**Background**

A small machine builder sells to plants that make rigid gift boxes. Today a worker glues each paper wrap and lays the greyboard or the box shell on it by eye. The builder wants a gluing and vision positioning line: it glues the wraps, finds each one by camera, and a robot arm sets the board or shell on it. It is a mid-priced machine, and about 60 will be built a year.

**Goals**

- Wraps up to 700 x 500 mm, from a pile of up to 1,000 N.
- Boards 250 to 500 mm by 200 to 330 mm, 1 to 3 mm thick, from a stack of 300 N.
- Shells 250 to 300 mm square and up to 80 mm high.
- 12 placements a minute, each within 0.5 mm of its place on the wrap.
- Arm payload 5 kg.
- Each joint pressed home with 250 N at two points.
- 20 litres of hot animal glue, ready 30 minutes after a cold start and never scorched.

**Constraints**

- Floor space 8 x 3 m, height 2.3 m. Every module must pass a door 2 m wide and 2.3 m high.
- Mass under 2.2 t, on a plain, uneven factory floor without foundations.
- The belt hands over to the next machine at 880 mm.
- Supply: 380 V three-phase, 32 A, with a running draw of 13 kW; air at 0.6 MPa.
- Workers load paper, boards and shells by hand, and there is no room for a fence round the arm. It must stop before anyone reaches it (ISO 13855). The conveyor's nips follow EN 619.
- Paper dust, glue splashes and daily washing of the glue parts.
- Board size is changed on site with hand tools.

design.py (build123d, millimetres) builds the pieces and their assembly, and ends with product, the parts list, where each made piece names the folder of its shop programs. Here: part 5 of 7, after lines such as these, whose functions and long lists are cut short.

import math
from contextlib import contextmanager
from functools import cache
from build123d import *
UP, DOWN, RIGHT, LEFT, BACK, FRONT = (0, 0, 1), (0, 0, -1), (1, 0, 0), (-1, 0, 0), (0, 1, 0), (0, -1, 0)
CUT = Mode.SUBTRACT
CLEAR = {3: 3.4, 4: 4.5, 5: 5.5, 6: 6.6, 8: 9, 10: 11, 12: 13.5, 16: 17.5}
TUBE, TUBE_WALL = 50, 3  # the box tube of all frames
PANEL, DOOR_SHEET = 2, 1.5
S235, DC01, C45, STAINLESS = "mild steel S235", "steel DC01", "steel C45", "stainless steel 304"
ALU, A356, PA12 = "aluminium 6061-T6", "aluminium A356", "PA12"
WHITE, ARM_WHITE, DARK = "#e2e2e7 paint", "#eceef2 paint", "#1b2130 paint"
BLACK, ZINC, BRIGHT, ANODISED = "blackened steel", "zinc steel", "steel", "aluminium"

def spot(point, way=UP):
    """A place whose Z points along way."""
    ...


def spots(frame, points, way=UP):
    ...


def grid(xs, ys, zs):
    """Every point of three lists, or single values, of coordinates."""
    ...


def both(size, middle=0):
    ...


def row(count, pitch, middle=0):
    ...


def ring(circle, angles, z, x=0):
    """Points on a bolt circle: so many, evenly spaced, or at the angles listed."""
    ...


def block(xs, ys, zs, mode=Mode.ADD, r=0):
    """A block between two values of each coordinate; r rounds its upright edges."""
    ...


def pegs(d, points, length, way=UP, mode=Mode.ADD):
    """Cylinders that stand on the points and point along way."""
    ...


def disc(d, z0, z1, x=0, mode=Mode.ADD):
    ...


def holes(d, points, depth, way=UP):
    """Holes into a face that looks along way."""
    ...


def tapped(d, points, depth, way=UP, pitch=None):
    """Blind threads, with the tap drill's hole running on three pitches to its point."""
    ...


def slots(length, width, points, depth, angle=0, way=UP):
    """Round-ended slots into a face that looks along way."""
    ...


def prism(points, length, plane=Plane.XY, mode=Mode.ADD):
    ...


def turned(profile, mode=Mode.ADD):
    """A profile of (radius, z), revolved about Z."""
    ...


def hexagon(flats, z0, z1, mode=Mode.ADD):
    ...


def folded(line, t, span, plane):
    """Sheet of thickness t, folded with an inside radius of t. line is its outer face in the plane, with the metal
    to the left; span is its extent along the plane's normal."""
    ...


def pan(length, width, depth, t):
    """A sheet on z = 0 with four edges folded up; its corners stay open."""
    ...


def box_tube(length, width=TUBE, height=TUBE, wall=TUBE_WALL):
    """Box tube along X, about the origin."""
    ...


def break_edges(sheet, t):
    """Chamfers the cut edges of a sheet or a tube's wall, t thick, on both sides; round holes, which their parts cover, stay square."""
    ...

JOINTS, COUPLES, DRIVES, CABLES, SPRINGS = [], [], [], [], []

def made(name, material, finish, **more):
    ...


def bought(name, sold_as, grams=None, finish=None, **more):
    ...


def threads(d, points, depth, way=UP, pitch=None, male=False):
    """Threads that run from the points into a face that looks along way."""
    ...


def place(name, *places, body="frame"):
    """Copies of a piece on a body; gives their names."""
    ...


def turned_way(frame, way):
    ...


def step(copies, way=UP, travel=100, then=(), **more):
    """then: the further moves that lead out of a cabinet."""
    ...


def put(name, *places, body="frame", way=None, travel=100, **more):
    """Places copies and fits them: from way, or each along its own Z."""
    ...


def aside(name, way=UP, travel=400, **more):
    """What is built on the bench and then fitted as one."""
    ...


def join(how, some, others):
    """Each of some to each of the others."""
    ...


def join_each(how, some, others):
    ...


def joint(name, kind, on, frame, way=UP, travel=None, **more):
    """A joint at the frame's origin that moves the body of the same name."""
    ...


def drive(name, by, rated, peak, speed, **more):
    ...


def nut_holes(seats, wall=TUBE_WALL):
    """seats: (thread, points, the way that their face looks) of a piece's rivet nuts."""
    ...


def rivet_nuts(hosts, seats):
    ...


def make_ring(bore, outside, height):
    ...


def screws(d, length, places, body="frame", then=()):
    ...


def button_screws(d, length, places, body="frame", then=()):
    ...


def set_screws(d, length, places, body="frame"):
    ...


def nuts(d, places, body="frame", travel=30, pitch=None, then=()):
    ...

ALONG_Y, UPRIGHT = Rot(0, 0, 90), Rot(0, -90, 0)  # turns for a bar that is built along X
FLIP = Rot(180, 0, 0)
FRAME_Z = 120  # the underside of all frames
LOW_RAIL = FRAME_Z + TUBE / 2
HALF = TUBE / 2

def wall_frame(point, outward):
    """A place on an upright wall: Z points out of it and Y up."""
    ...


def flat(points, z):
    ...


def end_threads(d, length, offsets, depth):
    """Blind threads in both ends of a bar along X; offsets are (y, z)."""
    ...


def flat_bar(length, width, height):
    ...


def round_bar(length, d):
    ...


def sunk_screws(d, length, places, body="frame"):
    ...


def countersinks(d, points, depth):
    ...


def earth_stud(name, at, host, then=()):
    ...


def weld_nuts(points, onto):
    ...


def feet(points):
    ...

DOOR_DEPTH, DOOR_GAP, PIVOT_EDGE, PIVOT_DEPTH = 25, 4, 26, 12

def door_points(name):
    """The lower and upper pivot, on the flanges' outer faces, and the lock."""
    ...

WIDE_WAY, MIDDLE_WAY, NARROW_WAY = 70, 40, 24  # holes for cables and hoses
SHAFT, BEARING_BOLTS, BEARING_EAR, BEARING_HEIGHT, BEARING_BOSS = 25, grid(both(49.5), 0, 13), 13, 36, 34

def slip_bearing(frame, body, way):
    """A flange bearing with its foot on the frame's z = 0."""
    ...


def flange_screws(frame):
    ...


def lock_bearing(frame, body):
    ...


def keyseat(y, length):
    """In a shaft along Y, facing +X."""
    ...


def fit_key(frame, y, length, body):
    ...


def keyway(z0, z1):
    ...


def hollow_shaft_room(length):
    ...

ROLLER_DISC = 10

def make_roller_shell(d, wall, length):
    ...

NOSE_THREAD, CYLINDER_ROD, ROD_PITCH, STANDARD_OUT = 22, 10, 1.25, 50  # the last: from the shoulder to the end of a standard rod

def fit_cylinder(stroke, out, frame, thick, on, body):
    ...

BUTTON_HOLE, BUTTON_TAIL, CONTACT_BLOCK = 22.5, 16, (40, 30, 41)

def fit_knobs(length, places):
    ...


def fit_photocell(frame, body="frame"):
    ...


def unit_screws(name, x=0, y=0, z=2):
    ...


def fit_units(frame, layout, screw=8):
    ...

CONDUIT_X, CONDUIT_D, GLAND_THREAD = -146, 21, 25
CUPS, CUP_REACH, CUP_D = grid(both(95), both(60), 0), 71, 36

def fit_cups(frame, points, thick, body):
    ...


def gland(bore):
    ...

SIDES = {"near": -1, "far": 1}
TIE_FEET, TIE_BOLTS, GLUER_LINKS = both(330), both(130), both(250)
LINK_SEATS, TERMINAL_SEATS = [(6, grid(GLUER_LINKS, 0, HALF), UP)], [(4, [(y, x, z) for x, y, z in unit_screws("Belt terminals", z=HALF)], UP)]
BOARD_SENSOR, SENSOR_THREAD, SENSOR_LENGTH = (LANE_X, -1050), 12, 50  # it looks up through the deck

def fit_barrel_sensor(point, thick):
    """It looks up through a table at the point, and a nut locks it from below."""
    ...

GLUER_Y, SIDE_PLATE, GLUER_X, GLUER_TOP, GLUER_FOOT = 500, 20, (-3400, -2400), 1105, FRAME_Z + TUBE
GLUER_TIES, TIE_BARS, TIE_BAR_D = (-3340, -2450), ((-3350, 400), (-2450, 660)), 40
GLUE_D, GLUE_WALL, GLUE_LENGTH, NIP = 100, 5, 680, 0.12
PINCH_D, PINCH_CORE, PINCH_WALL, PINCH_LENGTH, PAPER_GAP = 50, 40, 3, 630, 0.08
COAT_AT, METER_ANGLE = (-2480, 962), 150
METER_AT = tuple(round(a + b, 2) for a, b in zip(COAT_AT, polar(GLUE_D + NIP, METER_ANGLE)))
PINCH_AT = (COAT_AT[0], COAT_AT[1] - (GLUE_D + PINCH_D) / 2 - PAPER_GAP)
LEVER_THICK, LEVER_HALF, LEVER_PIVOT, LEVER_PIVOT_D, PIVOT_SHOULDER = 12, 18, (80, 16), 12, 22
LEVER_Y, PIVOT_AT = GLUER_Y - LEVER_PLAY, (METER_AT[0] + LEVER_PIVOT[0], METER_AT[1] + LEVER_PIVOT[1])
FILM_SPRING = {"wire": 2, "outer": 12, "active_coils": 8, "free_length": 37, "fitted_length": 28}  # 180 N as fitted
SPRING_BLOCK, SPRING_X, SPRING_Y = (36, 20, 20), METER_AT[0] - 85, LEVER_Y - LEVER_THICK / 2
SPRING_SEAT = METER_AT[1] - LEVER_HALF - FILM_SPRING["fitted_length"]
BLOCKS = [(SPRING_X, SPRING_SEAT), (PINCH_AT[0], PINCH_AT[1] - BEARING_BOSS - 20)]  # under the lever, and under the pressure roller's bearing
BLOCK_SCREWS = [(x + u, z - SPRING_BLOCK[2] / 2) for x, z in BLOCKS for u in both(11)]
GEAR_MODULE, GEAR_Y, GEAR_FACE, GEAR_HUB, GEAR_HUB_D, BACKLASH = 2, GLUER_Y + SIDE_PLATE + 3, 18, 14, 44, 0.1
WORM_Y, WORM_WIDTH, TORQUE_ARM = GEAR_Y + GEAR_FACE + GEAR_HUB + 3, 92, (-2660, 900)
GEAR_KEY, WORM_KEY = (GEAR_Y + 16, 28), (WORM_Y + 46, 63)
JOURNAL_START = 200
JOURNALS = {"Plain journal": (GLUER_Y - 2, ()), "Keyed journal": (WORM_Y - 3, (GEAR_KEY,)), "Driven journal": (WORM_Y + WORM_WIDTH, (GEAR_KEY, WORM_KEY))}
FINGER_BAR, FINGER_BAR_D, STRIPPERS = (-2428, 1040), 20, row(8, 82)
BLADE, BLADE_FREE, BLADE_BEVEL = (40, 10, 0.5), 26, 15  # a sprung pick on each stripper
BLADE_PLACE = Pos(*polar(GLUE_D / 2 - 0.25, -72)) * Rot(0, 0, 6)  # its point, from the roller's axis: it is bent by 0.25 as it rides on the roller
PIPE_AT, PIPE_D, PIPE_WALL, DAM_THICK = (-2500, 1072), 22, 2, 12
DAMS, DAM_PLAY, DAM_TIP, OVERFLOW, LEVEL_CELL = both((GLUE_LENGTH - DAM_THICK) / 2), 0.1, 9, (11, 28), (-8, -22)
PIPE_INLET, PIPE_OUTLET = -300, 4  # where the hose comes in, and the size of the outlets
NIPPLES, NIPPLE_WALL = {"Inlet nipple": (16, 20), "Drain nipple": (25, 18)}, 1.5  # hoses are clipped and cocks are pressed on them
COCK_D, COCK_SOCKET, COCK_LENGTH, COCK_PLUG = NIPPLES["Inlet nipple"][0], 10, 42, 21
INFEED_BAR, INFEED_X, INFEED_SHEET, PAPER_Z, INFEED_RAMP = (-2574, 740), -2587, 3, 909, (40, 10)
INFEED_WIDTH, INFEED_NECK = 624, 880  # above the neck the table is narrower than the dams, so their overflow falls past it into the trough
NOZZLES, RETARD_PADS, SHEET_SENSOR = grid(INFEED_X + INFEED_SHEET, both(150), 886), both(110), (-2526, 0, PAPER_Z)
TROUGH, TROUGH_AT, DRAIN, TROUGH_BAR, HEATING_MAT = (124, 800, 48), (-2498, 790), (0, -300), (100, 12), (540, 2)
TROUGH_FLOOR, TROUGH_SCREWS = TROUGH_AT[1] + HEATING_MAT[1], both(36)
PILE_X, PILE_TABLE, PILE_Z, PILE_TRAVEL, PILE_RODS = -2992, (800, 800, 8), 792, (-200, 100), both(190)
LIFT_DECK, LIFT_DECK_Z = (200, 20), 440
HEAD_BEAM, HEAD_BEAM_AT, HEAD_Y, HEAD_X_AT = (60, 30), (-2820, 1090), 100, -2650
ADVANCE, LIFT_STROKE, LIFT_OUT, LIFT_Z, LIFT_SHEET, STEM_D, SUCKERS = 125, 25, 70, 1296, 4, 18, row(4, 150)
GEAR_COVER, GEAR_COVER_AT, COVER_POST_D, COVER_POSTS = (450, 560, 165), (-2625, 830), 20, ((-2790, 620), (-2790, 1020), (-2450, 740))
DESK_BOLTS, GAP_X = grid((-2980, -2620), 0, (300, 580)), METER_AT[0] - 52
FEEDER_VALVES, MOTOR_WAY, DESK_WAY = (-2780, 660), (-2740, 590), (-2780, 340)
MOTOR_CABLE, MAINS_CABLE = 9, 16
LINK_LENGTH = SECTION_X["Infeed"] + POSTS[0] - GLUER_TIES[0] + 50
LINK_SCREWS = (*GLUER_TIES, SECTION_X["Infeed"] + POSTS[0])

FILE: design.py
CROSS_SCREWS = {10: [*TIE_BARS] + [(PILE_X + x, LIFT_DECK_Z + 10) for x in both(60)] + [(HEAD_BEAM_AT[0] + x, HEAD_BEAM_AT[1]) for x in both(15)],
                8: [FINGER_BAR, PIPE_AT], 6: [(INFEED_BAR[0], INFEED_BAR[1] + z) for z in both(12)] + [(TROUGH_AT[0] + x, TROUGH_AT[1] - TROUGH_BAR[1] / 2) for x in TROUGH_SCREWS]}


@cache
def make_side_plate(far):
    with BuildPart() as plate:  # Y is height
        prism([(GLUER_X[0], GLUER_FOOT), (GLUER_X[1], GLUER_FOOT), (GLUER_X[1], GLUER_TOP, 10), (-2865, GLUER_TOP, 10), (-3080, 780, 40), (GLUER_X[0], 780, 20)], SIDE_PLATE)
        block((-3290, -3110), (260, 690), (0, SIDE_PLATE), CUT, r=40)
        # Through the far plate's arch the tank is filled, drained and washed, and its heaters are drawn
        block(*(((-2880, -2490), (0, 545)) if far else ((-2880, -2680), (260, 520))), (0, SIDE_PLATE), CUT, r=40)
        break_edges(plate, SIDE_PLATE)
        holes(CLEAR[6], flat(BLOCK_SCREWS, SIDE_PLATE), SIDE_PLATE)
        holes(LEVER_PIVOT_D + 0.02, [(*PIVOT_AT, SIDE_PLATE)], SIDE_PLATE)
        for d, points in CROSS_SCREWS.items():
            holes(CLEAR[d], flat(points, SIDE_PLATE), SIDE_PLATE)
        holes(12, [(x + u, z, SIDE_PLATE) for x, z in (COAT_AT, PINCH_AT) for u, _, _ in BEARING_BOLTS], SIDE_PLATE)
        tapped(10, grid(GLUER_TIES, GLUER_FOOT, SIDE_PLATE / 2), 24, FRONT)
        tapped(8, grid(both(18, GAP_X - 18), GLUER_TOP, SIDE_PLATE / 2), 16, BACK)
        if far:
            holes(SHAFT + 5, flat((COAT_AT, METER_AT, PINCH_AT), SIDE_PLATE), SIDE_PLATE)
            holes(6, flat(COVER_POSTS, SIDE_PLATE), SIDE_PLATE)
            holes(10, flat([TORQUE_ARM], SIDE_PLATE), SIDE_PLATE)
            holes(GLAND_THREAD, [(*MOTOR_WAY, SIDE_PLATE)], SIDE_PLATE)
        else:
            holes(8, [(x, z, SIDE_PLATE) for x, _, z in DESK_BOLTS], SIDE_PLATE)
            tapped(4, unit_screws("Feeder valves", *FEEDER_VALVES, 0), 8, DOWN)
    return plate.part


@cache
def make_gluer_tie():
    with BuildPart() as tie:
        box_tube(2 * (GLUER_Y + SIDE_PLATE) + 20)
        holes(CLEAR[10], grid(both(GLUER_Y + SIDE_PLATE / 2), 0, HALF), TUBE_WALL)
        holes(18, grid(both(GLUER_Y + SIDE_PLATE / 2), 0, -HALF), TUBE_WALL, DOWN)  # the screws' heads pass here
        holes(CLEAR[16], grid(both(420), 0, -HALF), TUBE_WALL, DOWN)
        nut_holes(LINK_SEATS)
        break_edges(tie, TUBE_WALL)
    return tie.part


@cache
def make_gluer_link():
    with BuildPart() as link:
        flat_bar(LINK_LENGTH, 50, 8)
        holes(CLEAR[6], grid([x - (LINK_SCREWS[0] + LINK_SCREWS[2]) / 2 for x in LINK_SCREWS], 0, 4), 8)
    return link.part


@cache
def make_cross_rod(d, thread):
    with BuildPart() as rod:
        round_bar(2 * GLUER_Y, d)
        end_threads(thread, 2 * GLUER_Y, [(0, 0)], 2 * thread + 2)
    return rod.part


@cache
def make_journal(name):
    """One end of a roller; it reaches through two discs in the tube."""
    end, keys = JOURNALS[name]
    with BuildPart() as shaft:
        pegs(SHAFT, [(0, JOURNAL_START, 0)], end - JOURNAL_START, BACK)
        for key in keys:
            keyseat(*key)
    return shaft.part


@cache
def make_roller_cover():
    return make_roller_shell(PINCH_D, (PINCH_D - PINCH_CORE) / 2 - 0.02, PINCH_LENGTH)


@cache
def make_metering_lever():
    tail, boss = LEVER_HALF, BEARING_BOSS
    with BuildPart() as lever:  # the roller's axis is the origin
        prism([(-100, tail, 6), (-100, -tail, 6), (-40, -tail), (0, -boss, 30), (60, -12), (96, 2, 10), (96, 32, 10), (-6, boss, 30), (-40, tail)], LEVER_THICK)
        holes(SHAFT + 5, [(0, 0, LEVER_THICK)], LEVER_THICK)
        holes(12, flat(BEARING_BOLTS, LEVER_THICK), LEVER_THICK)
        holes(10, [(*LEVER_PIVOT, LEVER_THICK)], LEVER_THICK)
    return lever.part


@cache
def make_lever_pivot():
    with BuildPart() as screw:  # z = 0 under its head
        disc(18, 0, 9)
        disc(LEVER_PIVOT_D - 0.02, -PIVOT_SHOULDER, 0)
        disc(10, -PIVOT_SHOULDER - LEVER_THICK, -PIVOT_SHOULDER)
        hexagon(6, 4, 9, CUT)
    return screw.part


@cache
def make_spring_block():
    length, width, height = SPRING_BLOCK
    with BuildPart() as seat:  # it lies against the side plate at y = 0; the spring stands on z = 0
        block(both(length / 2), (-width, 0), (-height, 0))
        holes(6, [(0, SPRING_Y - GLUER_Y, 0)], height)
        holes(6, [(x - SPRING_X, 0, z - SPRING_SEAT) for x, z in BLOCK_SCREWS[:2]], width, BACK)
    return seat.part


@cache
def make_film_spring():
    return make_ring(FILM_SPRING["outer"] - 2 * FILM_SPRING["wire"], FILM_SPRING["outer"], FILM_SPRING["fitted_length"])


@cache
def make_gear(teeth):
    """Module 2, 20 degrees; a tooth points along X."""
    pitch, pressure = GEAR_MODULE * teeth / 2, math.radians(20)
    base, root, tip = pitch * math.cos(pressure), pitch - 1.25 * GEAR_MODULE, pitch + GEAR_MODULE
    involute = lambda r: math.tan(math.acos(min(1, base / r))) - math.acos(min(1, base / r))
    half = lambda r: math.degrees((math.pi * GEAR_MODULE / 2 - BACKLASH) / (2 * pitch) + involute(pitch) - involute(r))
    radii = (root, (root + tip) / 2, tip)
    with BuildPart() as gear:
        with BuildSketch():
            with BuildLine():
                for k in range(teeth):
                    angle, pitch_angle = 360 * k / teeth, 360 / teeth
                    ThreePointArc(*[polar(r, angle - half(r)) for r in radii])
                    Line(polar(tip, angle - half(tip)), polar(tip, angle + half(tip)))
                    ThreePointArc(*[polar(r, angle + half(r)) for r in radii[::-1]])
                    Line(polar(root, angle + half(root)), polar(root, angle + pitch_angle - half(root)))
            make_face()
        extrude(amount=GEAR_FACE)
        disc(GEAR_HUB_D, GEAR_FACE, GEAR_FACE + GEAR_HUB)
        keyway(0, GEAR_FACE + GEAR_HUB)
        holes(6, [(0, GEAR_HUB_D / 2, GEAR_FACE + GEAR_HUB / 2)], GEAR_HUB_D / 2, BACK)
    return gear.part

@cache
def make_gluer_gearmotor():
    """Worm gearbox and motor; Z is the output's axis, Y points down."""
    arm = (TORQUE_ARM[0] - COAT_AT[0], COAT_AT[1] - TORQUE_ARM[1])
    with BuildPart() as case:
        block((-84, 60), (-60, 62), (0, WORM_WIDTH), r=14)
        pegs(80, [(-50, 62, 46)], 58, BACK)
        pegs(140, [(-50, 120, 46)], 240, BACK)
        block((-160, -110), (170, 260), (10, 82), r=6)
        prism([(-84, -10), (-84, 50), (arm[0] - 10, arm[1] + 22, 8), (arm[0] - 24, arm[1] - 14, 8)], 8)
        hollow_shaft_room(WORM_WIDTH)
        holes(CLEAR[10], [(*arm, 8)], 8)
    return case.part


@cache
def make_spacer(bore, length):
    with BuildPart() as spacer:
        disc(22, 0, length)
        disc(bore, 0, length, mode=CUT)
    return spacer.part


@cache
def make_cover_post():
    with BuildPart() as post:
        length = GEAR_COVER[2] - PANEL
        round_bar(length, COVER_POST_D)
        end_threads(6, length, [(0, 0)], 17)
    return post.part


@cache
def make_gear_cover():
    with BuildPart() as cover:
        pan(*GEAR_COVER, PANEL)
        holes(CLEAR[6], [(x - GEAR_COVER_AT[0], z - GEAR_COVER_AT[1], PANEL) for x, z in COVER_POSTS], PANEL)
        slots(120, 8, grid(60, row(5, 24, -160) + row(5, 24, 160), PANEL), PANEL)  # the motor's air comes in below and leaves above
        break_edges(cover, PANEL)
    return cover.part


@cache
def make_stripper():
    """A crescent that carries a blade under the coating roller; the roller's axis is the origin."""
    eye, r = (FINGER_BAR[0] - COAT_AT[0], FINGER_BAR[1] - COAT_AT[1]), GLUE_D / 2
    toe, heel = (tuple((BLADE_PLACE * Pos(x, 0)).position)[:2] for x in (BLADE_FREE, BLADE[0]))
    with BuildPart() as finger:
        with BuildSketch():
            with BuildLine():
                ThreePointArc((eye[0] - 8, eye[1] - 14), (r + 8, 0), toe)
                Line(toe, heel)
                ThreePointArc(heel, (r + 22, 0), (eye[0] + 14, eye[1] - 8))
                Line((eye[0] + 14, eye[1] - 8), (eye[0] - 8, eye[1] - 14))
            make_face()
            with Locations(eye):
                Circle(20)
                Circle(FINGER_BAR_D / 2 + 0.15, mode=CUT)
        extrude(amount=BLADE[1])
        holes(6, [(eye[0], eye[1] + 20, BLADE[1] / 2)], 20, BACK)
    return finger.part


@cache
def make_stripper_blade():
    """Its flat side, z = 0, rides on the roller; the wrap's edge runs up the bevel."""
    length, width, thick = BLADE
    with BuildPart() as blade:
        prism([(0, -1.5), (12, -width / 2), (length, -width / 2), (length, width / 2), (12, width / 2), (0, 1.5)], thick)
        prism([(0, 0), (2 * thick / math.tan(math.radians(BLADE_BEVEL)), 2 * thick), (0, 2 * thick)], 2 * width, Plane.XZ.offset(-width), CUT)
    return blade.part


@cache
def make_glue_pipe():
    with BuildPart() as pipe:
        round_bar(2 * GLUER_Y - 8, PIPE_D)
        holes(PIPE_D - 2 * PIPE_WALL, [(GLUER_Y, 0, 0)], 2 * GLUER_Y, RIGHT)
        holes(PIPE_OUTLET, grid(row(7, 90), 0, -PIPE_D / 2), 5, DOWN)  # outlets
        holes(NIPPLES["Inlet nipple"][0], [(PIPE_INLET, 0, PIPE_D / 2)], 8)
    return pipe.part


@cache
def make_nipple(name):
    d, length = NIPPLES[name]
    return make_ring(d - 2 * NIPPLE_WALL, d, length)


@cache
def make_pipe_plug():
    r = PIPE_D / 2 - PIPE_WALL - 0.1
    with BuildPart() as plug:
        turned([(0, 0), (PIPE_D / 2, 0), (PIPE_D / 2, 4), (r, 4), (r, 29), (r - 1, 30), (0, 30)])
        tapped(8, [(0, 0, 0)], 18, DOWN)
    return plug.part


@cache
def make_glue_dam():
    """Closes one end of the pool down into the nip. Its overflow lies 6 below the coating roller's crest."""
    rollers = [Vector(x - PIPE_AT[0], z - PIPE_AT[1]) for x, z in (COAT_AT, METER_AT)]
    nip = Pos((rollers[0] + rollers[1]) / 2) * Rot(0, 0, METER_ANGLE - 180)  # its Y points up into the pool
    in_pool = lambda x, y: tuple((nip * Pos(x, y)).position)[:2]
    with BuildPart() as dam:  # the pipe's axis is the origin
        prism([(22, 22, 8), (-60, 22, 8), (-60, -60), in_pool(-10, DAM_TIP), in_pool(10, DAM_TIP), (22, -100)], DAM_THICK)
        pegs(GLUE_D + 2 * DAM_PLAY, rollers, DAM_THICK, mode=CUT)
        holes(OVERFLOW[0], [(*in_pool(0, OVERFLOW[1]), DAM_THICK)], DAM_THICK)
        disc(PIPE_D + 0.3, 0, DAM_THICK, mode=CUT)
        holes(6, [(0, 22, DAM_THICK / 2)], 22, BACK)
        holes(3, grid(both(12.5, LEVEL_CELL[0]), LEVEL_CELL[1], DAM_THICK), DAM_THICK)
    return dam.part


@cache
def make_cock_body():
    """Z is the way through it, from the end of the tube; the plug's axis lies along Y."""
    d, middle = COCK_D, COCK_LENGTH / 2
    with BuildPart() as body:
        disc(d + 6, -COCK_SOCKET, COCK_LENGTH)
        pegs(COCK_PLUG + 6, [(0, -d / 2 - 4, middle)], d + 8, BACK)
        holes(COCK_PLUG + 0.06, [(0, d / 2 + 4, middle)], d + 8, BACK)
        disc(d, -COCK_SOCKET, 0, mode=CUT)
        disc(d - 2 * NIPPLE_WALL, 0, COCK_LENGTH, mode=CUT)
    return body.part


@cache
def make_cock_plug():
    """Z is its axis; its lever and its bore lie along X."""
    face = COCK_D / 2 + 4.05
    with BuildPart() as cock:
        disc(COCK_PLUG, -face, face)
        disc(COCK_PLUG + 4, -face - 2, -face)
        disc(COCK_PLUG + 4, face, face + 8)
        block((0, 38), both(5), (face + 4, face + 8), r=2)
        holes(COCK_D - 2 * NIPPLE_WALL, [(COCK_PLUG / 2, 0, 0)], COCK_PLUG, RIGHT)
    return cock.part


def fit_cock(name, nipple, frame, shut):
    """On the end of a nipple; the joint turns it from how it is drawn to the other end."""
    unit = f"stainless plug cock with end stops, press end for tube {COCK_D} and hose tail"
    plug = frame * Pos(0, 0, COCK_LENGTH / 2) * Rot(-90, 0, 0) * Rot(0, 0, 0 if shut else -90)
    parts = place(bought("Cock body", unit, 100, BRIGHT, material=STAINLESS), frame) + place(bought("Cock plug", unit, 70, BRIGHT, material=STAINLESS), plug, body=name)
    step(parts, turned_way(frame, UP), 2 * COCK_SOCKET)
    join("crimp", parts[:1], [nipple])
    joint(name, "hinge", "frame", plug, DOWN if shut else UP, (0, 90), holds_by=parts)


@cache
def make_gap_block():
    with BuildPart() as plate:  # the knob's axis is the origin; it lies on the side plate toward +Y
        block((-48, 16), (-16, 26), (0, 12), r=5)
        holes(10, [(0, 0, 12)], 12)
        holes(CLEAR[8], grid(both(18, -18), 16, 12), 12)
    return plate.part


@cache
def make_infeed_bar():
    with BuildPart() as bar:
        flat_bar(2 * GLUER_Y, 20, 40)
        end_threads(6, 2 * GLUER_Y, [(0, z) for z in both(12)], 13)
        holes(6, grid(both(430), 10, 0), 20, BACK)
    return bar.part


@cache
def make_infeed_plate():
    """The pile's front wall, folded into the table that leads to the nip. Two nozzles blow the top sheets apart, two pads on the ramp
    hold back a second sheet that clings to the first, and a sensor stops the feed if two come all the same."""
    run, rise = INFEED_RAMP
    with BuildPart() as plate:
        folded([(COAT_AT[0] - 22, PAPER_Z), (INFEED_X + run, PAPER_Z), (INFEED_X, PAPER_Z - rise), (INFEED_X, 580)], INFEED_SHEET, both(450), Plane.XZ)
        for side in (-1, 1):
            block((INFEED_X - 1, COAT_AT[0]), (side * INFEED_WIDTH / 2, side * GLUER_Y), (INFEED_NECK, PAPER_Z + 1), CUT)
        holes(CLEAR[6], grid(INFEED_X, both(430), INFEED_BAR[1]), INFEED_SHEET, LEFT)
        holes(5, NOZZLES, INFEED_SHEET, RIGHT)
        holes(SENSOR_THREAD, [SHEET_SENSOR], INFEED_SHEET)
        break_edges(plate, INFEED_SHEET)
    return plate.part


@cache
def make_air_nozzle():
    with BuildPart() as nozzle:
        disc(5, -INFEED_SHEET, 0)
        hexagon(8, 0, 4)
        disc(9, 4, 17)
        pegs(8, [(0, -10, 12)], 20, BACK)  # the hose goes on to the next
        disc(1, -INFEED_SHEET, 12, mode=CUT)
    return nozzle.part


@cache
def make_retard_pad():
    with BuildPart() as pad:  # skived to nothing at its toe, so that the wrap's edge meets no step
        prism([(-14, 0), (14, 0), (14, 2), (6, 2)], 30, Plane.XZ.offset(-15))
    return pad.part


@cache
def make_trough_bar():
    width, thick = TROUGH_BAR
    with BuildPart() as bar:
        flat_bar(2 * GLUER_Y, width, thick)
        end_threads(6, 2 * GLUER_Y, [(y, 0) for y in TROUGH_SCREWS], 13)
        holes(36, [(DRAIN[1], -DRAIN[0], thick / 2)], thick)
        slots(26, 13, grid(both(GLUER_Y), TROUGH_AT[0] - PINCH_AT[0], thick / 2), thick)  # for the key that sets the pinch
    return bar.part


@cache
def make_heating_mat():
    (length, thick), half = HEATING_MAT, TROUGH_BAR[0] / 2
    with BuildPart() as mat:  # it keeps the trough and the rollers over it warm, so that the glue doesn't gel there
        block(both(half), both(length / 2), (0, thick))
        block((-half - 12, -half), both(15), (-8, thick))  # thermostat and fuse
    return mat.part


@cache
def make_trough():
    width, length, height = TROUGH
    with BuildPart() as trough:
        folded([(-width / 2, height), (-width / 2, 0), (width / 2, 0), (width / 2, height)], DOOR_SHEET, both(length / 2), Plane.XZ)
        holes(NIPPLES["Drain nipple"][0] - 2 * NIPPLE_WALL, [(*DRAIN, DOOR_SHEET)], DOOR_SHEET)
        break_edges(trough, DOOR_SHEET)
    return trough.part


@cache
def make_trough_end():
    with BuildPart() as end:
        block(both(TROUGH[0] / 2), (0, TROUGH[2]), (0, DOOR_SHEET), r=3)
    return end.part


TANK, TANK_AT, TANK_END, HEATERS = (340, 500, 230), (-2680, GLUER_FOOT + 8), 4, grid(row(3, 90), 26, 0)  # 25 litres in a water jacket
LID_PUMP, LID_STIRRER, LID_BOLTS = (0, -130), (0, 30), grid(both(52), 0, 0)
FILL_OPENING, FILL_Y = (240, 130), 175  # it takes cakes of jelly glue, and a hand with a brush
TANK_DRAINS, SIGHT_GLASS = {"glue drain": (-45, 59), "water drain": (135, 20)}, (-153.5, 190)  # on the heaters' end
LID, LID_DRAIN, LID_PROBE, HEATER_SOCKET = 6, (120, -210), (-90, -20), 20
LID_LUG, LID_LUGS, LID_PLAY = (20, 5), both(140), 0.5


@cache
def make_tank_wall(inner):
    half, floor = (TANK[0] / 2 - 25, 50) if inner else (TANK[0] / 2 - 6, 5)
    with BuildPart() as wall:
        folded([(-half, TANK[2]), (-half, floor), (half, floor), (half, TANK[2])], PANEL, both(TANK[1] / 2), Plane.XZ)
    return wall.part


@cache
def make_tank_end(heated):
    with BuildPart() as end:
        block(both(TANK[0] / 2), (0, TANK[2]), (0, TANK_END), r=3)
        for x in LID_LUGS:
            block(both(LID_LUG[0] / 2, x), both(LID_LUG[1], TANK[2]), (0, TANK_END), r=2)
        if heated:
            holes(21, flat(HEATERS, TANK_END), TANK_END)
            holes(COCK_D - 2 * NIPPLE_WALL, flat(TANK_DRAINS.values(), TANK_END), TANK_END)
            holes(16, [(*SIGHT_GLASS, TANK_END)], TANK_END)
    return end.part


@cache
def make_heater_socket():
    return make_ring(20, 28, HEATER_SOCKET)


@cache
def make_sight_glass():
    with BuildPart() as glass:
        disc(20, -14, 0)
        hexagon(27, 0, 8)
        disc(14, -14, 2, mode=CUT)
        disc(16, 6, 8, mode=CUT)
    return glass.part


@cache
def make_fill_cover():
    length, width = (size + 20 for size in FILL_OPENING)
    with BuildPart() as cover:  # its folded edge is the grip
        folded([(-width / 2, 0), (width / 2, 0), (width / 2, 25)], DOOR_SHEET, both(length / 2), Plane.YZ)
        break_edges(cover, DOOR_SHEET)
    return cover.part


@cache
def make_glue_probe():
    with BuildPart() as probe:
        turned([(0, -150), (3, -150), (3, -8), (4, -8), (4, 0), (5, 0), (5, 30), (0, 30)])
        hexagon(13, 0, 6)
    return probe.part


@cache
def make_heater():
    with BuildPart() as heater:
        disc(14, -380, -14)
        disc(20, -14, 0)
        hexagon(27, 0, 10)
        disc(24, 10, 45)
    return heater.part


@cache
def make_tank_lid():
    with BuildPart() as lid:
        block(both(TANK[0] / 2), both(TANK[1] / 2 + TANK_END), (0, LID), r=8)
        holes(64, flat((LID_PUMP, LID_STIRRER), LID), LID)
        holes(6, [(x + u, y, LID) for x, y in (LID_PUMP, LID_STIRRER) for u, _, _ in LID_BOLTS], LID)
        holes(8, [(*LID_PROBE, LID)], LID)
        holes(36, [(*LID_DRAIN, LID)], LID)
        block(both(FILL_OPENING[0] / 2), both(FILL_OPENING[1] / 2, FILL_Y), (0, LID), CUT, r=15)
        holes(15, [(-153, 150, LID)], LID)  # fills and vents the water jacket
        for x, y, _ in grid(LID_LUGS, both(TANK[1] / 2 + TANK_END), 0):
            block(both(LID_LUG[0] / 2 + LID_PLAY, x), both(TANK_END + LID_PLAY, y), (0, LID), CUT)
        break_edges(lid, LID)
    return lid.part


@cache
def make_lid_motor(pump):
    """An immersion pump or a stirrer, with its flange on z = 0."""
    with BuildPart() as unit:
        disc(124, 0, 8)
        disc(88, 8, 140)
        disc(40 if pump else 12, -140, 0)
        if pump:
            disc(60, -165, -140)
            pegs(18, [(0, -40, 24)], 34, FRONT)
        else:
            block(both(30), both(2), (-165, -120))
        holes(CLEAR[6], flat(LID_BOLTS, 8), 8)
    return unit.part


JACK_BOLTS, BUSH_BOLTS = grid(both(62), both(44), 0), ring(51, 4, 0)


@cache
def make_lift_deck():
    width, thick = LIFT_DECK
    with BuildPart() as deck:
        block(both(width / 2), both(GLUER_Y), (0, thick))
        for side in (-1, 1):
            tapped(10, grid(both(60), side * GLUER_Y, thick / 2), 22, (0, side, 0))
        holes(40, [(0, 0, thick)], thick)
        holes(SHAFT + 3, grid(0, PILE_RODS, thick), thick)
        holes(8, flat(JACK_BOLTS, thick), thick)
        holes(5, [(x, y + v, thick) for y in PILE_RODS for x, v, _ in BUSH_BOLTS], thick)
        break_edges(deck, thick)
    return deck.part


@cache
def make_pile_jack():
    with BuildPart() as jack:
        block(both(76), both(56), (0, 12), r=8)
        block(both(48), both(56), (12, 100), r=8)
        pegs(60, [(-48, 0, 62)], 62, LEFT)
        pegs(124, [(-110, 0, 62)], 210, LEFT)
        disc(30.1, 0, 100, mode=CUT)
        holes(CLEAR[8], flat(JACK_BOLTS, 12), 12)
    return jack.part


@cache
def make_pile_spindle():
    with BuildPart() as spindle:
        disc(30, -420, -14)
        disc(70, -14, 0)
        holes(6, grid(both(24), 0, 0), 14)
    return spindle.part


@cache
def make_ball_bush():
    with BuildPart() as bush:
        disc(40, 0, 112)
        block(both(25), both(25), (0, 8), r=6)
        disc(SHAFT + 0.04, 0, 112, mode=CUT)
        holes(CLEAR[5], flat(BUSH_BOLTS, 8), 8)
    return bush.part


@cache
def make_pile_rod():
    with BuildPart() as rod:
        disc(SHAFT, -460, 0)
        tapped(6, [(0, 0, 0)], 16)
    return rod.part


PILE_SCREWS = grid(both(24), 0, PILE_TABLE[2]) + grid(0, PILE_RODS, PILE_TABLE[2])


@cache
def make_pile_table():
    with BuildPart() as table:
        block(both(PILE_TABLE[0] / 2), both(PILE_TABLE[1] / 2), (0, PILE_TABLE[2]), r=10)
        countersinks(6, PILE_SCREWS, PILE_TABLE[2])
        break_edges(table, PILE_TABLE[2])
    return table.part


@cache
def make_paper_pile():
    with BuildPart() as pile:
        block(both(395), both(300), (0, 100))
    return pile.part


GUIDE_MAGNET = (32, 7)


@cache
def make_pile_guide():
    with BuildPart() as guide:
        block(both(25), (3, 60), (0, 55), r=3)
        block(both(18), (0, 3), (0, 104))
        pegs(22, [(0, 60, 28)], 10, BACK)
        holes(GUIDE_MAGNET[0], [(0, 32, 0)], GUIDE_MAGNET[1], DOWN)
    return guide.part


@cache
def make_pile_magnet():
    with BuildPart() as magnet:
        pegs(GUIDE_MAGNET[0], [(0, 32, 0)], GUIDE_MAGNET[1])
    return magnet.part


HEAD_PLATE_Y, SLIDE_Z, SLIDE_X = HEAD_Y + 72, 1215, (-2850, -2575)
SLIDE_SCREWS, CARRIAGE_SCREWS = grid((SLIDE_X[0] + 10, SLIDE_X[1] - 10), 0, SLIDE_Z), grid(both(16), 0, 0)


@cache
def make_head_beam():
    with BuildPart() as beam:
        flat_bar(2 * GLUER_Y, *HEAD_BEAM)
        end_threads(10, 2 * GLUER_Y, [(y, 0) for y in both(15)], 22)
        holes(CLEAR[8], grid(HEAD_PLATE_Y + 6, both(18), HEAD_BEAM[1] / 2), HEAD_BEAM[1])
        tapped(3, grid(both(12.5), HEAD_BEAM[0] / 2, 0), 12, BACK)
    return beam.part


@cache
def make_head_plate():
    with BuildPart() as plate:  # Y is height
        prism([(SLIDE_X[0], GLUER_TOP), (-2700, GLUER_TOP), (SLIDE_X[1], 1170, 10), (SLIDE_X[1], 1262, 10), (SLIDE_X[0], 1262, 10)], 12)
        tapped(8, grid(both(18, HEAD_BEAM_AT[0]), GLUER_TOP, 6), 23, FRONT)
        holes(6, [(x, z, 12) for x, _, z in SLIDE_SCREWS], 12)
    return plate.part


@cache
def make_advance_slide():
    """A rodless cylinder; X along the line, Z away from the head plate."""
    with BuildPart() as slide:
        block(SLIDE_X, both(24), (0, 30))
        block((HEAD_X_AT - ADVANCE - 40, HEAD_X_AT + 40), both(5), (22, 30), CUT)
        block((HEAD_X_AT - ADVANCE - 40, HEAD_X_AT + 40), both(10), (5, 22), CUT)
        for d, depth in ((CLEAR[6], 30), (11, 5)):
            holes(d, flat([(x, 0) for x, _, _ in SLIDE_SCREWS], 30), depth)
    return slide.part


@cache
def make_advance_carriage():
    with BuildPart() as carriage:
        block(both(40), both(9.95), (5.05, 21.95))
        block(both(40), both(4.5), (21.95, 30.5))
        block(both(32), both(26), (30.5, 42))
        holes(5, flat(CARRIAGE_SCREWS, 42), 10)
    return carriage.part


@cache
def make_lift_bracket():
    """The lift cylinder's shoulder is the origin."""
    back = HEAD_PLATE_Y - 42 - HEAD_Y
    with BuildPart() as bracket:
        folded([(back, SLIDE_Z - LIFT_Z - 22), (back, 0), (-26, 0)], LIFT_SHEET, both(30), Plane.YZ)
        holes(NOSE_THREAD + 0.5, [(0, 0, 0)], LIFT_SHEET)
        holes(CLEAR[5], [(x, back, SLIDE_Z - LIFT_Z) for x, _, _ in CARRIAGE_SCREWS], LIFT_SHEET, BACK)
    return bracket.part


SUCKER_BAR_Z = PILE_Z + PILE_TABLE[2] + 100 + LIFT_STROKE + CUP_REACH + 0.2
STEM_LENGTH = round(LIFT_Z - LIFT_OUT + 15 - SUCKER_BAR_Z - 6, 1)


@cache
def make_sucker_stem():
    with BuildPart() as stem:
        disc(STEM_D, 0, STEM_LENGTH)
        tapped(CYLINDER_ROD, [(0, 0, STEM_LENGTH)], 20, pitch=ROD_PITCH)
        tapped(8, [(0, 0, 0)], 22, DOWN)
    return stem.part


@cache
def make_sucker_bar():
    with BuildPart() as bar:
        block(both(15), both(280), (0, 6), r=6)
        slots(70, 10.5, grid(0, [y for y in SUCKERS if abs(y - HEAD_Y) > 50], 6), 6, 90)
        holes(10.5, grid(0, [y for y in SUCKERS if abs(y - HEAD_Y) <= 50], 6), 6)
        holes(CLEAR[8], [(0, HEAD_Y, 6)], 6)
        break_edges(bar, 6)
    return bar.part


ROLLS = {"glue rollers": ("Coating", COAT_AT, 50, 0), "metering roller": ("Metering", METER_AT, 50, -1.2), "pressure roller": ("Pressure", PINCH_AT, 25, -3.6)}  # the last: the turn that meshes


def roll_frame(body):
    (x, z), turn = ROLLS[body][1], ROLLS[body][3]
    return Pos(x, 0, z) * Rot(0, turn, 0)


def cross_piece(name, material, finish, at):
    return put(made(name, material, finish), Pos(at[0], 0, at[1]) * ALONG_Y, way=BACK, travel=200)


FRAME_SCREWS = (10, 6)


def side_screws(out, sizes):
    for d in sizes:
        screws(d, 30 if d == 6 else 35, spots(Pos(), [(x, out * (GLUER_Y + SIDE_PLATE), z) for x, z in CROSS_SCREWS[d]], (0, out, 0)))


def bearing_screws(out, x, z):
    for u, _, ear in BEARING_BOLTS:
        put("Flange screw", spot((x + u, out * (GLUER_Y - ear), z), (0, -out, 0)), travel=27, then=[(math.copysign(350, u), 0, 0)])


def lever_pivot(out):
    name = bought("Lever pivot", "shoulder screw 12 x 22, M10 x 12", 42, BLACK, threads=threads(10, [(0, 0, -PIVOT_SHOULDER)], LEVER_THICK, male=True))
    put(name, spot((PIVOT_AT[0], out * (GLUER_Y + SIDE_PLATE), PIVOT_AT[1]), (0, out, 0)), travel=36)


def fit_roller_settings():
    length = FILM_SPRING["fitted_length"]
    for out in SIDES.values():
        put(made("Spring block", S235, BLACK), *[Pos(x, out * GLUER_Y, z) * Rot(0, 0, 90 - 90 * out) for x, z in BLOCKS], way=(0, -out, 0), travel=40)
        screws(6, 30, spots(Pos(), [(x, out * (GLUER_Y + SIDE_PLATE), z) for x, z in BLOCK_SCREWS], (0, out, 0)))
        foot = (SPRING_X, out * SPRING_Y, SPRING_SEAT)
        spring = put(made("Film spring", "spring steel", BRIGHT), Pos(foot), way=LEFT)
        SPRINGS.append({"copy": spring[0], "from": ["frame", list(foot)], "to": ["frame", [*foot[:2], SPRING_SEAT + length]]})
        # This screw guides the spring, and stops the lever before the rollers touch.
        set_screws(6, 45, [spot((*foot[:2], SPRING_SEAT + length - 0.2 - 45), DOWN)])
    # With its bearings' screws eased, the pressure roller rests on these two, which set the pinch.
    set_screws(6, 45, spots(Pos(), grid(PINCH_AT[0], both(SPRING_Y), PINCH_AT[1] - BEARING_BOSS - 45), DOWN))


INLET = Pos(PIPE_AT[0], PIPE_INLET, PIPE_AT[1] + 6)
LEVEL_SEAT = wall_frame((PIPE_AT[0] + LEVEL_CELL[0], DAMS[0] + DAM_THICK / 2, PIPE_AT[1] + LEVEL_CELL[1]), BACK)


def fit_gluer_frame():
    put(made("Near side plate", S235, DARK), wall_frame((0, -GLUER_Y, 0), FRONT))
    fit_units(wall_frame((FEEDER_VALVES[0], -GLUER_Y, FEEDER_VALVES[1]), BACK), {"Feeder valves": (0, 0)})
    for at in TIE_BARS:
        cross_piece("Tie bar", S235, ZINC, at)
    put(made("Lift deck", S235, DARK), Pos(PILE_X, 0, LIFT_DECK_Z), way=BACK)
    cross_piece("Head beam", S235, BLACK, HEAD_BEAM_AT)
    cross_piece("Infeed bar", S235, ZINC, INFEED_BAR)
    cross_piece("Trough bar", S235, ZINC, (TROUGH_AT[0], TROUGH_AT[1] - TROUGH_BAR[1] / 2))
    side_screws(-1, FRAME_SCREWS)
    for body, (name, (x, z), _, _) in ROLLS.items():
        kind, length = ("Pressure", PINCH_LENGTH) if name == "Pressure" else ("Glue", GLUE_LENGTH)
        with aside(f"{name} roller", UP if name == "Metering" else RIGHT, 300):
            tube = put(made(f"{kind} tube", STAINLESS, "chrome"), roll_frame(body), body=body)
            for journal, out in (("Plain journal", -1), ("Driven journal" if name == "Coating" else "Keyed journal", 1)):
                frame = roll_frame(body) * Rot(0, 0, 90 - 90 * out)
                with aside(f"{name} {journal}", (0, out, 0), 150):
                    shaft = put(made(journal, STAINLESS, BRIGHT), frame, body=body)
                    for y, way in ((JOURNAL_START + 5, -out), (length / 2 - ROLLER_DISC - 2, out)):
                        plate = put(made(f"{kind} disc", STAINLESS, BRIGHT), frame * spot((0, y, 0), BACK), body=body, way=(0, way, 0), travel=360)
                        join("weld", plate, shaft)
                join("weld", plate, tube)
            if name == "Pressure":
                cover = bought("Roller cover", "roller cover 50 x 40 x 630, NBR of 60 Shore A, bonded and ground", 530, "black rubber", material="rubber NBR")
                join("glue", put(cover, roll_frame(body), body=body, way=FRONT, travel=850), tube)
            for out in SIDES.values():
                seat = wall_frame((x, out * (LEVER_Y - LEVER_THICK if name == "Metering" else GLUER_Y), z), (0, -out, 0))
                slip_bearing(seat, body, DOWN)
                lock_bearing(seat, body)
                if name == "Metering":
                    put(made("Metering lever", S235, BLACK), wall_frame((x, out * (LEVER_Y - LEVER_THICK / 2) + LEVER_THICK / 2, z), FRONT), way=(0, out, 0))
                    flange_screws(seat)
        lever_pivot(-1) if name == "Metering" else bearing_screws(-1, x, z)
        joint(body, "hinge", "frame", roll_frame(body), FRONT)
    put(made("Far side plate", S235, DARK), wall_frame((0, GLUER_Y + SIDE_PLATE, 0), FRONT), way=BACK, travel=200)
    side_screws(1, FRAME_SCREWS)
    lever_pivot(1)
    for x, z in (COAT_AT, PINCH_AT):
        bearing_screws(1, x, z)
    fit_roller_settings()
    with aside("stripper bar", RIGHT, 200):
        cross_piece("Finger bar", STAINLESS, BRIGHT, FINGER_BAR)
        for y in STRIPPERS:
            at = wall_frame((COAT_AT[0], y + BLADE[1] / 2, COAT_AT[1]), FRONT)
            with aside(f"stripper {y:g}", BACK, 510 - y):
                finger = put(made("Stripper", "copper", "chrome"), at)
                blade = put(made("Stripper blade", "phosphor bronze", "phosphor bronze", flexible=True), at * BLADE_PLACE * Pos(0, 0, BLADE[1] / 2) * Rot(90, 0, 0), travel=20)
                join("solder", blade, finger)
        set_screws(6, 10, spots(Pos(), grid(FINGER_BAR[0], STRIPPERS, FINGER_BAR[1] + FINGER_BAR_D / 2 + 10)))
    with aside("glue pipe", (math.cos(math.radians(METER_ANGLE - 90)), 0, math.sin(math.radians(METER_ANGLE - 90)))):
        pipe = cross_piece("Glue pipe", STAINLESS, BRIGHT, PIPE_AT)
        for out in SIDES.values():
            join("weld", put(made("Pipe plug", STAINLESS, BRIGHT), spot((PIPE_AT[0], out * GLUER_Y, PIPE_AT[1]), (0, -out, 0)), way=(0, out, 0), travel=40), pipe)
        nipple = put(made("Inlet nipple", STAINLESS, BRIGHT), INLET, travel=20)
        join("weld", nipple, pipe)
        for y in DAMS:
            put(made("Glue dam", "acetal (POM)", "black plastic"), wall_frame((PIPE_AT[0], y + DAM_THICK / 2, PIPE_AT[1]), FRONT), way=BACK if y > 0 else FRONT, travel=190)
        set_screws(6, 10, spots(Pos(), grid(PIPE_AT[0], DAMS, PIPE_AT[1] + PIPE_D / 2 + 10)))
        fit_photocell(LEVEL_SEAT)  # it looks down on the pool, and switches the pump
        fit_cock("glue cock", nipple[0], INLET * Pos(0, 0, NIPPLES["Inlet nipple"][1]), shut=False)  # it throttles the pump to what the wraps take
    for out in SIDES.values():
        side_screws(out, (8,))
    for x in GLUER_TIES:
        with aside(f"gluer tie {x}", DOWN):
            points = grid(x, both(420), FRAME_Z)
            tie = put(made("Gluer tie", S235, DARK), Pos(x, 0, LOW_RAIL) * ALONG_Y)
            weld_nuts(points, tie * 2)
            if x == GLUER_TIES[1]:
                earth_stud("Gluer", Pos(x, -370, GLUER_FOOT), tie)
            rivet_nuts(tie, LINK_SEATS)
            feet(points)
    screws(10, 16, spots(Pos(), grid(GLUER_TIES, both(GLUER_Y + SIDE_PLATE / 2), GLUER_FOOT - TUBE_WALL), DOWN), then=[(0, 0, -TUBE)])
    put(gland(MOTOR_CABLE), spot((MOTOR_WAY[0], GLUER_Y, MOTOR_WAY[1]), FRONT), travel=20)


def fit_glue_drive():
    gears = {}
    for body, (_, _, teeth, _) in ROLLS.items():
        frame = roll_frame(body)
        fit_key(frame, *GEAR_KEY, body)
        hub = frame * spot((0, GEAR_Y, 0), BACK)
        gears[body] = put(made(f"Gear {teeth}", C45, BLACK), hub, body=body, travel=140)[0]
        set_screws(6, 10, [hub * spot((0, SHAFT / 2 + 10, GEAR_FACE + GEAR_HUB / 2), BACK)], body)
        if body != "glue rollers":
            COUPLES.append({"follows": body, "drive": "glue rollers", "ratio": -50 / teeth, "between": [gears[body], gears["glue rollers"]]})
    fit_key(roll_frame("glue rollers"), *WORM_KEY, "glue rollers")
    outside = GLUER_Y + SIDE_PLATE
    put(made("Torque spacer", S235, ZINC), spot((TORQUE_ARM[0], outside, TORQUE_ARM[1]), BACK))
    unit, seat = "geared motor 380 V 0.75 kW, worm gearbox 15:1, hollow shaft 25", spot((COAT_AT[0], WORM_Y, COAT_AT[1]), BACK)
    motor = step(place(bought("Gluer gearmotor", unit, 12500, "#3c5a8c paint"), seat) + place(bought("Gluer gearmotor output", unit, 1300, BRIGHT), seat, body="glue rollers"), BACK, 110)
    screws(10, 60, [spot((TORQUE_ARM[0], WORM_Y + 8, TORQUE_ARM[1]), BACK)])
    drive("glue rollers", motor, 60, 100, 560)
    set_screws(6, 20, spots(Pos(), [(x, outside + 10, z) for x, z in COVER_POSTS], BACK))
    put(made("Cover post", S235, ZINC), *[Pos(x, outside + (GEAR_COVER[2] - PANEL) / 2, z) * ALONG_Y for x, z in COVER_POSTS], way=BACK, travel=30)
    put(made("Gear cover", DC01, WHITE), wall_frame((GEAR_COVER_AT[0], outside + GEAR_COVER[2], GEAR_COVER_AT[1]), FRONT), way=BACK, travel=200)
    button_screws(6, 16, spots(Pos(), [(x, outside + GEAR_COVER[2], z) for x, z in COVER_POSTS], BACK))


def fit_glue_supply():
    at = Pos(TANK_AT[0], 0, TANK_AT[1])
    with aside("glue tank", RIGHT, 500):
        walls = put(made("Tank jacket", STAINLESS, "stainless steel"), at) + put(made("Tank liner", STAINLESS, "stainless steel"), at)
        ends = put(made("Heater end", STAINLESS, "stainless steel"), at * wall_frame((0, TANK[1] / 2, 0), BACK)) + put(made("Tank end", STAINLESS, "stainless steel"), at * wall_frame((0, -TANK[1] / 2, 0), FRONT))
        join("weld", walls, ends)
        face = at * wall_frame((0, TANK[1] / 2 + TANK_END, 0), BACK)
        sockets = spots(face, HEATERS + [(*SIGHT_GLASS, 0)])
        socket = bought("Heater socket", "weld socket M20 x 1.5, stainless", 45, BRIGHT, material=STAINLESS, threads=threads(20, [(0, 0, HEATER_SOCKET)], HEATER_SOCKET, pitch=1.5))
        nipples = put("Inlet nipple", *spots(face, flat(TANK_DRAINS.values(), 0)), travel=20)
        join("weld", put(socket, *sockets, travel=20) + nipples, ends[:1])
        mouths, plug_thread = [socket * Pos(0, 0, HEATER_SOCKET) for socket in sockets], threads(20, [(0, 0, 0)], 14, pitch=1.5, male=True)
        put(bought("Heater", "immersion heater 380 V 2 kW, M20 x 1.5, with bonded seal, thermostat and thermal fuse", 450, BRIGHT, threads=plug_thread), *mouths[:-1], travel=400)
        put(bought("Sight glass", "sight glass M20 x 1.5 with seal, 100 C", 40, "brass", threads=plug_thread), mouths[-1], travel=20)
        for nipple, (name, xy) in zip(nipples, TANK_DRAINS.items()):
            fit_cock(name, nipple, face * Pos(*xy, NIPPLES["Inlet nipple"][1]), shut=True)
        lid = at * Pos(0, 0, TANK[2])
        plate = put(made("Tank lid", STAINLESS, "stainless steel"), lid)
        join("rests", plate, ends)
        join("rests", put(made("Fill cover", STAINLESS, "stainless steel"), lid * Pos(0, FILL_Y, LID)), plate)
        for name, sold_as, xy in (("Glue pump", "immersion glue pump 380 V 120 W", LID_PUMP), ("Stirrer", "geared stirrer 380 V 60 W", LID_STIRRER)):
            put(bought(name, sold_as, 4200, "grey paint"), lid * Pos(*xy, LID), travel=170)
            screws(6, 20, spots(lid * Pos(*xy, LID + 8), LID_BOLTS))
        put(bought("Glue probe", "Pt100 temperature probe 6 x 150, M8", 50, BRIGHT, threads=threads(8, [(0, 0, 0)], 8, male=True)), lid * Pos(*LID_PROBE, LID), travel=160)
    return ends

def fit_feeder():
    deck, table = Pos(PILE_X, 0, LIFT_DECK_Z + LIFT_DECK[1]), Pos(PILE_X, 0, PILE_Z)
    with aside("infeed table", LEFT, 122, then=[(0, 0, 650)]):
        infeed, (run, rise) = put(made("Infeed plate", STAINLESS, "stainless steel"), Pos()), INFEED_RAMP
        put(bought("Air nozzle", "air nozzle M5, bore 1, with push-in tee 4", 8, "nickel", threads=threads(5, [(0, 0, 0)], INFEED_SHEET, male=True)), *[Pos(p) * Rot(0, 90, 0) for p in NOZZLES], travel=10)
        pads = spots(Pos(), grid(INFEED_X + run / 2, RETARD_PADS, PAPER_Z - rise / 2), tuple(Vector(-rise, 0, run).normalized()))
        join("glue", put(bought("Retard pad", "separator pad 28 x 30 x 2, polyurethane, with a skived lead-in", 2, "#c8862c plastic", material="TPU"), *pads, travel=10), infeed)
        fit_barrel_sensor(SHEET_SENSOR, INFEED_SHEET)  # for double sheets
    button_screws(6, 16, spots(Pos(), grid(INFEED_X, both(430), INFEED_BAR[1]), LEFT))
    unit = "self-locking worm screw jack 10 kN, stroke 300, braked motor 380 V 0.37 kW, limit switches"
    jack = step(place(bought("Pile jack", unit, 14000, "#3c5a8c paint"), deck) + place(bought("Pile spindle", unit, 2600, BRIGHT, threads=threads(6, grid(both(24), 0, 0), 14)), table, body="pile"))
    screws(8, 25, spots(deck, flat(JACK_BOLTS, 12)))
    put(bought("Ball bush", "flanged linear ball bush LMK25L", 540, BRIGHT), *[deck * Pos(0, y, 0) for y in PILE_RODS])
    screws(5, 16, spots(deck, [(x, y + v, 8) for y in PILE_RODS for x, v, _ in BUSH_BOLTS]))
    put(made("Pile rod", "hardened shaft steel", "chrome"), *[table * Pos(0, y, 0) for y in PILE_RODS], body="pile", travel=150)
    plate = put(made("Pile table", S235, "grey paint"), table, body="pile", way=LEFT, travel=850)
    sunk_screws(6, 20, spots(table, PILE_SCREWS), "pile")
    top = table * Pos(0, 0, PILE_TABLE[2])
    unit = "pile guide on a base with a neodymium magnet"
    for at in [top * Pos(x, 0, 0) * Rot(0, 0, turn) * Pos(0, 301, 0) for x in (-300, 40) for turn in (0, 180)]:
        magnet = place(bought("Pile magnet", unit, 45, "nickel", material="neodymium magnet"), at, body="pile")
        step(magnet + place(bought("Pile guide", unit, 1050, "black paint"), at, body="pile"))
        join("magnet", magnet, plate)
    join("rests", put(bought("Paper pile", "pile of paper wraps 790 x 600", 30000, "white paper", material="card", prop=True), top, body="pile", way=LEFT, travel=850), plate)
    joint("pile", "slide", "frame", table, UP, PILE_TRAVEL)  # it rises only as the paper is used, and reaches the top empty
    drive("pile", jack, 2500, 4000, 20)  # 370 W at 20 mm/s, of which worm and screw pass a quarter
    fit_photocell(wall_frame((HEAD_BEAM_AT[0] - HEAD_BEAM[0] / 2, 0, HEAD_BEAM_AT[1]), LEFT))

    face, shoulder = wall_frame((0, HEAD_PLATE_Y, SLIDE_Z), FRONT), Pos(HEAD_X_AT, HEAD_Y, LIFT_Z)
    put(made("Head plate", ALU, "#b4b6ac paint"), wall_frame((0, HEAD_PLATE_Y + 12, 0), FRONT), way=UP)
    screws(8, 50, spots(Pos(), grid(both(18, HEAD_BEAM_AT[0]), HEAD_PLATE_Y + 6, GLUER_TOP - HEAD_BEAM[1]), DOWN))
    unit = "guided rodless air cylinder 20 x 125, reed switches"
    slide = step(place(bought("Advance slide", unit, 750, ANODISED), face)
                 + place(bought("Advance carriage", unit, 220, "dark grey paint", threads=threads(5, flat(CARRIAGE_SCREWS, 42), 10)), face * Pos(HEAD_X_AT, 0, 0), body="advance"), FRONT, 40)
    screws(6, 35, spots(face, [(x, 0, 25) for x, _, _ in SLIDE_SCREWS]))
    put(made("Lift bracket", S235, ZINC), shoulder, body="advance", way=FRONT, travel=30)
    screws(5, 12, spots(face * Pos(HEAD_X_AT, 0, 42 + LIFT_SHEET), CARRIAGE_SCREWS), "advance")
    joint("advance", "slide", "frame", shoulder, RIGHT, (-ADVANCE, 0))
    drive("advance", slide, 180, 188, 400)
    fit_cylinder(LIFT_STROKE, LIFT_OUT, shoulder, LIFT_SHEET, "advance", "suckers")
    bar = Pos(HEAD_X_AT, 0, SUCKER_BAR_Z)
    nuts(10, [bar * Pos(0, HEAD_Y, 6 + STEM_LENGTH + 5) * FLIP], "suckers", 25, ROD_PITCH)
    put(made("Sucker stem", ALU, ANODISED, threads=threads(CYLINDER_ROD, [(0, 0, STEM_LENGTH)], 20, pitch=ROD_PITCH)), bar * Pos(0, HEAD_Y, 6), body="suckers", way=DOWN, travel=20, then=[(0, -200, 0), (0, 0, 500)])
    with aside("sucker bar", LEFT, 60):
        put(made("Sucker bar", ALU, "black paint"), bar, body="suckers")
        fit_cups(bar, grid(0, SUCKERS, 0), 6, "suckers")
    screws(8, 25, [bar * spot((0, HEAD_Y, 0), DOWN)], "suckers")


def fit_gluer():
    with aside("gluer", LEFT, 600):
        fit_gluer_frame()
        fit_glue_drive()
        links = put(made("Gluer link", S235, DARK), *[Pos((LINK_SCREWS[0] + LINK_SCREWS[2]) / 2, y, GLUER_FOOT + 4) for y in GLUER_LINKS], way=RIGHT, travel=1400)
        join_each("rests", fit_glue_supply(), links[::-1])
        for x, way in zip(GLUER_TIES, (LEFT, RIGHT)):
            screws(6, 20, spots(Pos(), grid(x, GLUER_LINKS, GLUER_FOOT + 8)), then=[Vector(way) * 150])
        mat = put(bought("Heating mat", "silicone heating mat 540 x 100, 230 V 400 W, with thermostat and thermal fuse", 220, "#a03c28 plastic"), Pos(TROUGH_AT[0], 0, TROUGH_AT[1]), travel=12, then=[(200, 0, 0)])
        join("glue", mat, ["Trough bar-1"])
        with aside("trough", UP, NIPPLES["Drain nipple"][1] + 1, then=[(200, 0, 0)]):
            floor = Pos(TROUGH_AT[0], 0, TROUGH_FLOOR)
            trough = put(made("Trough", STAINLESS, "stainless steel"), floor)
            ends = put(made("Trough end", STAINLESS, "stainless steel"), *[floor * wall_frame((0, out * TROUGH[1] / 2, 0), (0, out, 0)) for out in SIDES.values()])
            join("weld", trough, ends + put(made("Drain nipple", STAINLESS, BRIGHT), floor * spot((*DRAIN, 0), DOWN)))
        join("rests", trough, mat)
        for out in SIDES.values():
            top = Pos(GAP_X, out * (GLUER_Y - 6), GLUER_TOP) * (Pos() if out > 0 else Pos(0, 0, 12) * FLIP)
            put(made("Gap block", S235, BLACK), top, way=UP)
        screws(8, 25, spots(Pos(), grid(both(18, GAP_X - 18), both(GLUER_Y + SIDE_PLATE / 2), GLUER_TOP + 12)))
        # A tenth of a turn of these knobs changes the nip by 0.06; the springs keep their threads tight.
        fit_knobs(110, spots(Pos(), grid(GAP_X, both(GLUER_Y - 6), METER_AT[1] + LEVER_HALF)))
        fit_feeder()
    screws(6, 20, spots(Pos(), grid(LINK_SCREWS[2], GLUER_LINKS, GLUER_FOOT + 8)), then=[(-150, 0, 0)])


# ================================================================ Control desk and screen

DESK_X, DESK_Y, DESK_FLOOR, DESK_LINTEL = (-3180, -2420), (-1020, -GLUER_Y - SIDE_PLATE - 15), 140, 950
DESK_SLOPE = ((DESK_Y[0], 1000), (-760, 1095))
DESK_MIDDLE, DESK_WIDTH, DESK_TOP = sum(DESK_X) / 2, DESK_X[1] - DESK_X[0] - 2 * PANEL, DESK_SLOPE[1][1]
SLOPE_WAY = tuple(Vector(0, DESK_SLOPE[0][1] - DESK_TOP, DESK_SLOPE[1][0] - DESK_Y[0]).normalized())
SLOPE = spot((DESK_MIDDLE, *[(a + b) / 2 for a, b in zip(*DESK_SLOPE)]), SLOPE_WAY)
DESK_BUTTONS = [(name, x, 52) for name, x in zip(("Stop button", "Green button", "Black button", "Green button", "Green button", "Black button", "Red button", "Black button"), row(8, 78, -20))] + \
               [(name, x, -52) for name, x in zip(("Black button", "Amber lamp", "Black button", "Black button", "Green button", "Black button", "Black button", "Black button"), row(8, 78, -20))]
DESK_FEET, PANEL_Y = grid(both(300, DESK_MIDDLE), -760, DESK_FLOOR), DESK_Y[1] - PANEL - 15
GLAND_PLATE, GLAND_PLATE_Y, GLAND_PLATE_SCREWS, MAINS_X = (400, 170, 2), -900, grid(both(190), both(75), 0), 130
DATA_X, DATA_CABLE = (40, -50), 9  # the station's Ethernet and the belt's encoder leave by glands of their own, apart from the power
DESK_UNITS = {"Main breaker": (-3120, 820), "Contactor": (-3052, 820), "Second contactor": (-2988, 820), "Safety relay": (-2920, 820), "Power supply": (-2830, 820),
              "PLC": (-2660, 820), "Heat controller": (-2500, 820), "Belt drive": (-3060, 520), "Branch fuses": (-2900, 520), "Gluer inverter": (-2760, 520), "Pile inverter": (-2530, 520), "Terminal row": (-2800, 220),
              "Branch breakers": (-2985, 680), "Motor starters": (-2640, 680)}
MOUNTING_PLATE, POST_BACKER = 4, (280, 170, 4)  # the second spreads the screen's load under the top
DESK_PIVOT = (DESK_MIDDLE - door_points("Desk door")[0][0][0], DESK_Y[0] + PIVOT_DEPTH)
LINTEL_SEATS = [(5, [(*DESK_PIVOT, DESK_LINTEL)], DOWN)]
FLOOR_SEATS = [(5, [(*DESK_PIVOT, 3)], UP), (5, [(DESK_MIDDLE + x, GLAND_PLATE_Y + y, 0) for x, y, _ in GLAND_PLATE_SCREWS], DOWN)]
MAIN_SWITCH, SIDE_BUTTON, DESK_PLUGS = (-830, 857), (-660, 917), ((-845, 450), (-620, 590))
PLUG_CUT_OUT, PLUG_SCREWS = (35, 82), grid(both(16), both(51.5), 0)  # of a bulkhead housing of size 16B
SCREEN_AT, SCREEN_BOX, SCREEN_POST_BOLTS = (-2945, -670, 1365), (340, 330, 110), grid(both(48), both(28), 0)
SCREEN_BUTTONS = [(name, x, -105) for name, x in zip(("Black button", "Red button", "Green button", "Amber lamp"), row(4, 68))]
SCREEN_SCREWS, HANDLE_Y = grid(both(105), 35, 0), both(105)
LID_SEATS = [(4, [(side * (SCREEN_BOX[0] / 2 - PANEL), 0, 13)], (side, 0, 0)) for side in (-1, 1)]
SCREEN_POST_D, SCREEN_POST = 60, SCREEN_AT[2] - SCREEN_BOX[1] / 2 - DESK_TOP - 12


@cache
def make_desk_shell():
    (front, low), (back, top) = DESK_SLOPE
    with BuildPart() as shell:
        folded([(DESK_Y[1], DESK_FLOOR), (DESK_Y[1], top), (back, top), (front, low), (front, DESK_LINTEL), (front + 30, DESK_LINTEL)], PANEL, both(DESK_WIDTH / 2, DESK_MIDDLE), Plane.YZ)
        holes(BUTTON_HOLE, [(SLOPE * Pos(x, y, 0)).position for _, x, y in DESK_BUTTONS], PANEL + 0.1, SLOPE_WAY)
        holes(CLEAR[6], [(SCREEN_AT[0] + x, SCREEN_AT[1] + y, top) for x, y, _ in SCREEN_POST_BOLTS], PANEL)
        holes(40, [(*SCREEN_AT[:2], top)], PANEL)
        holes(CLEAR[8], [(x, DESK_Y[1], z) for x, _, z in DESK_BOLTS], PANEL, BACK)
        holes(WIDE_WAY, [(DESK_WAY[0], DESK_Y[1], DESK_WAY[1])], PANEL, BACK)
        nut_holes(LINTEL_SEATS, PANEL)
        break_edges(shell, PANEL)
    return shell.part
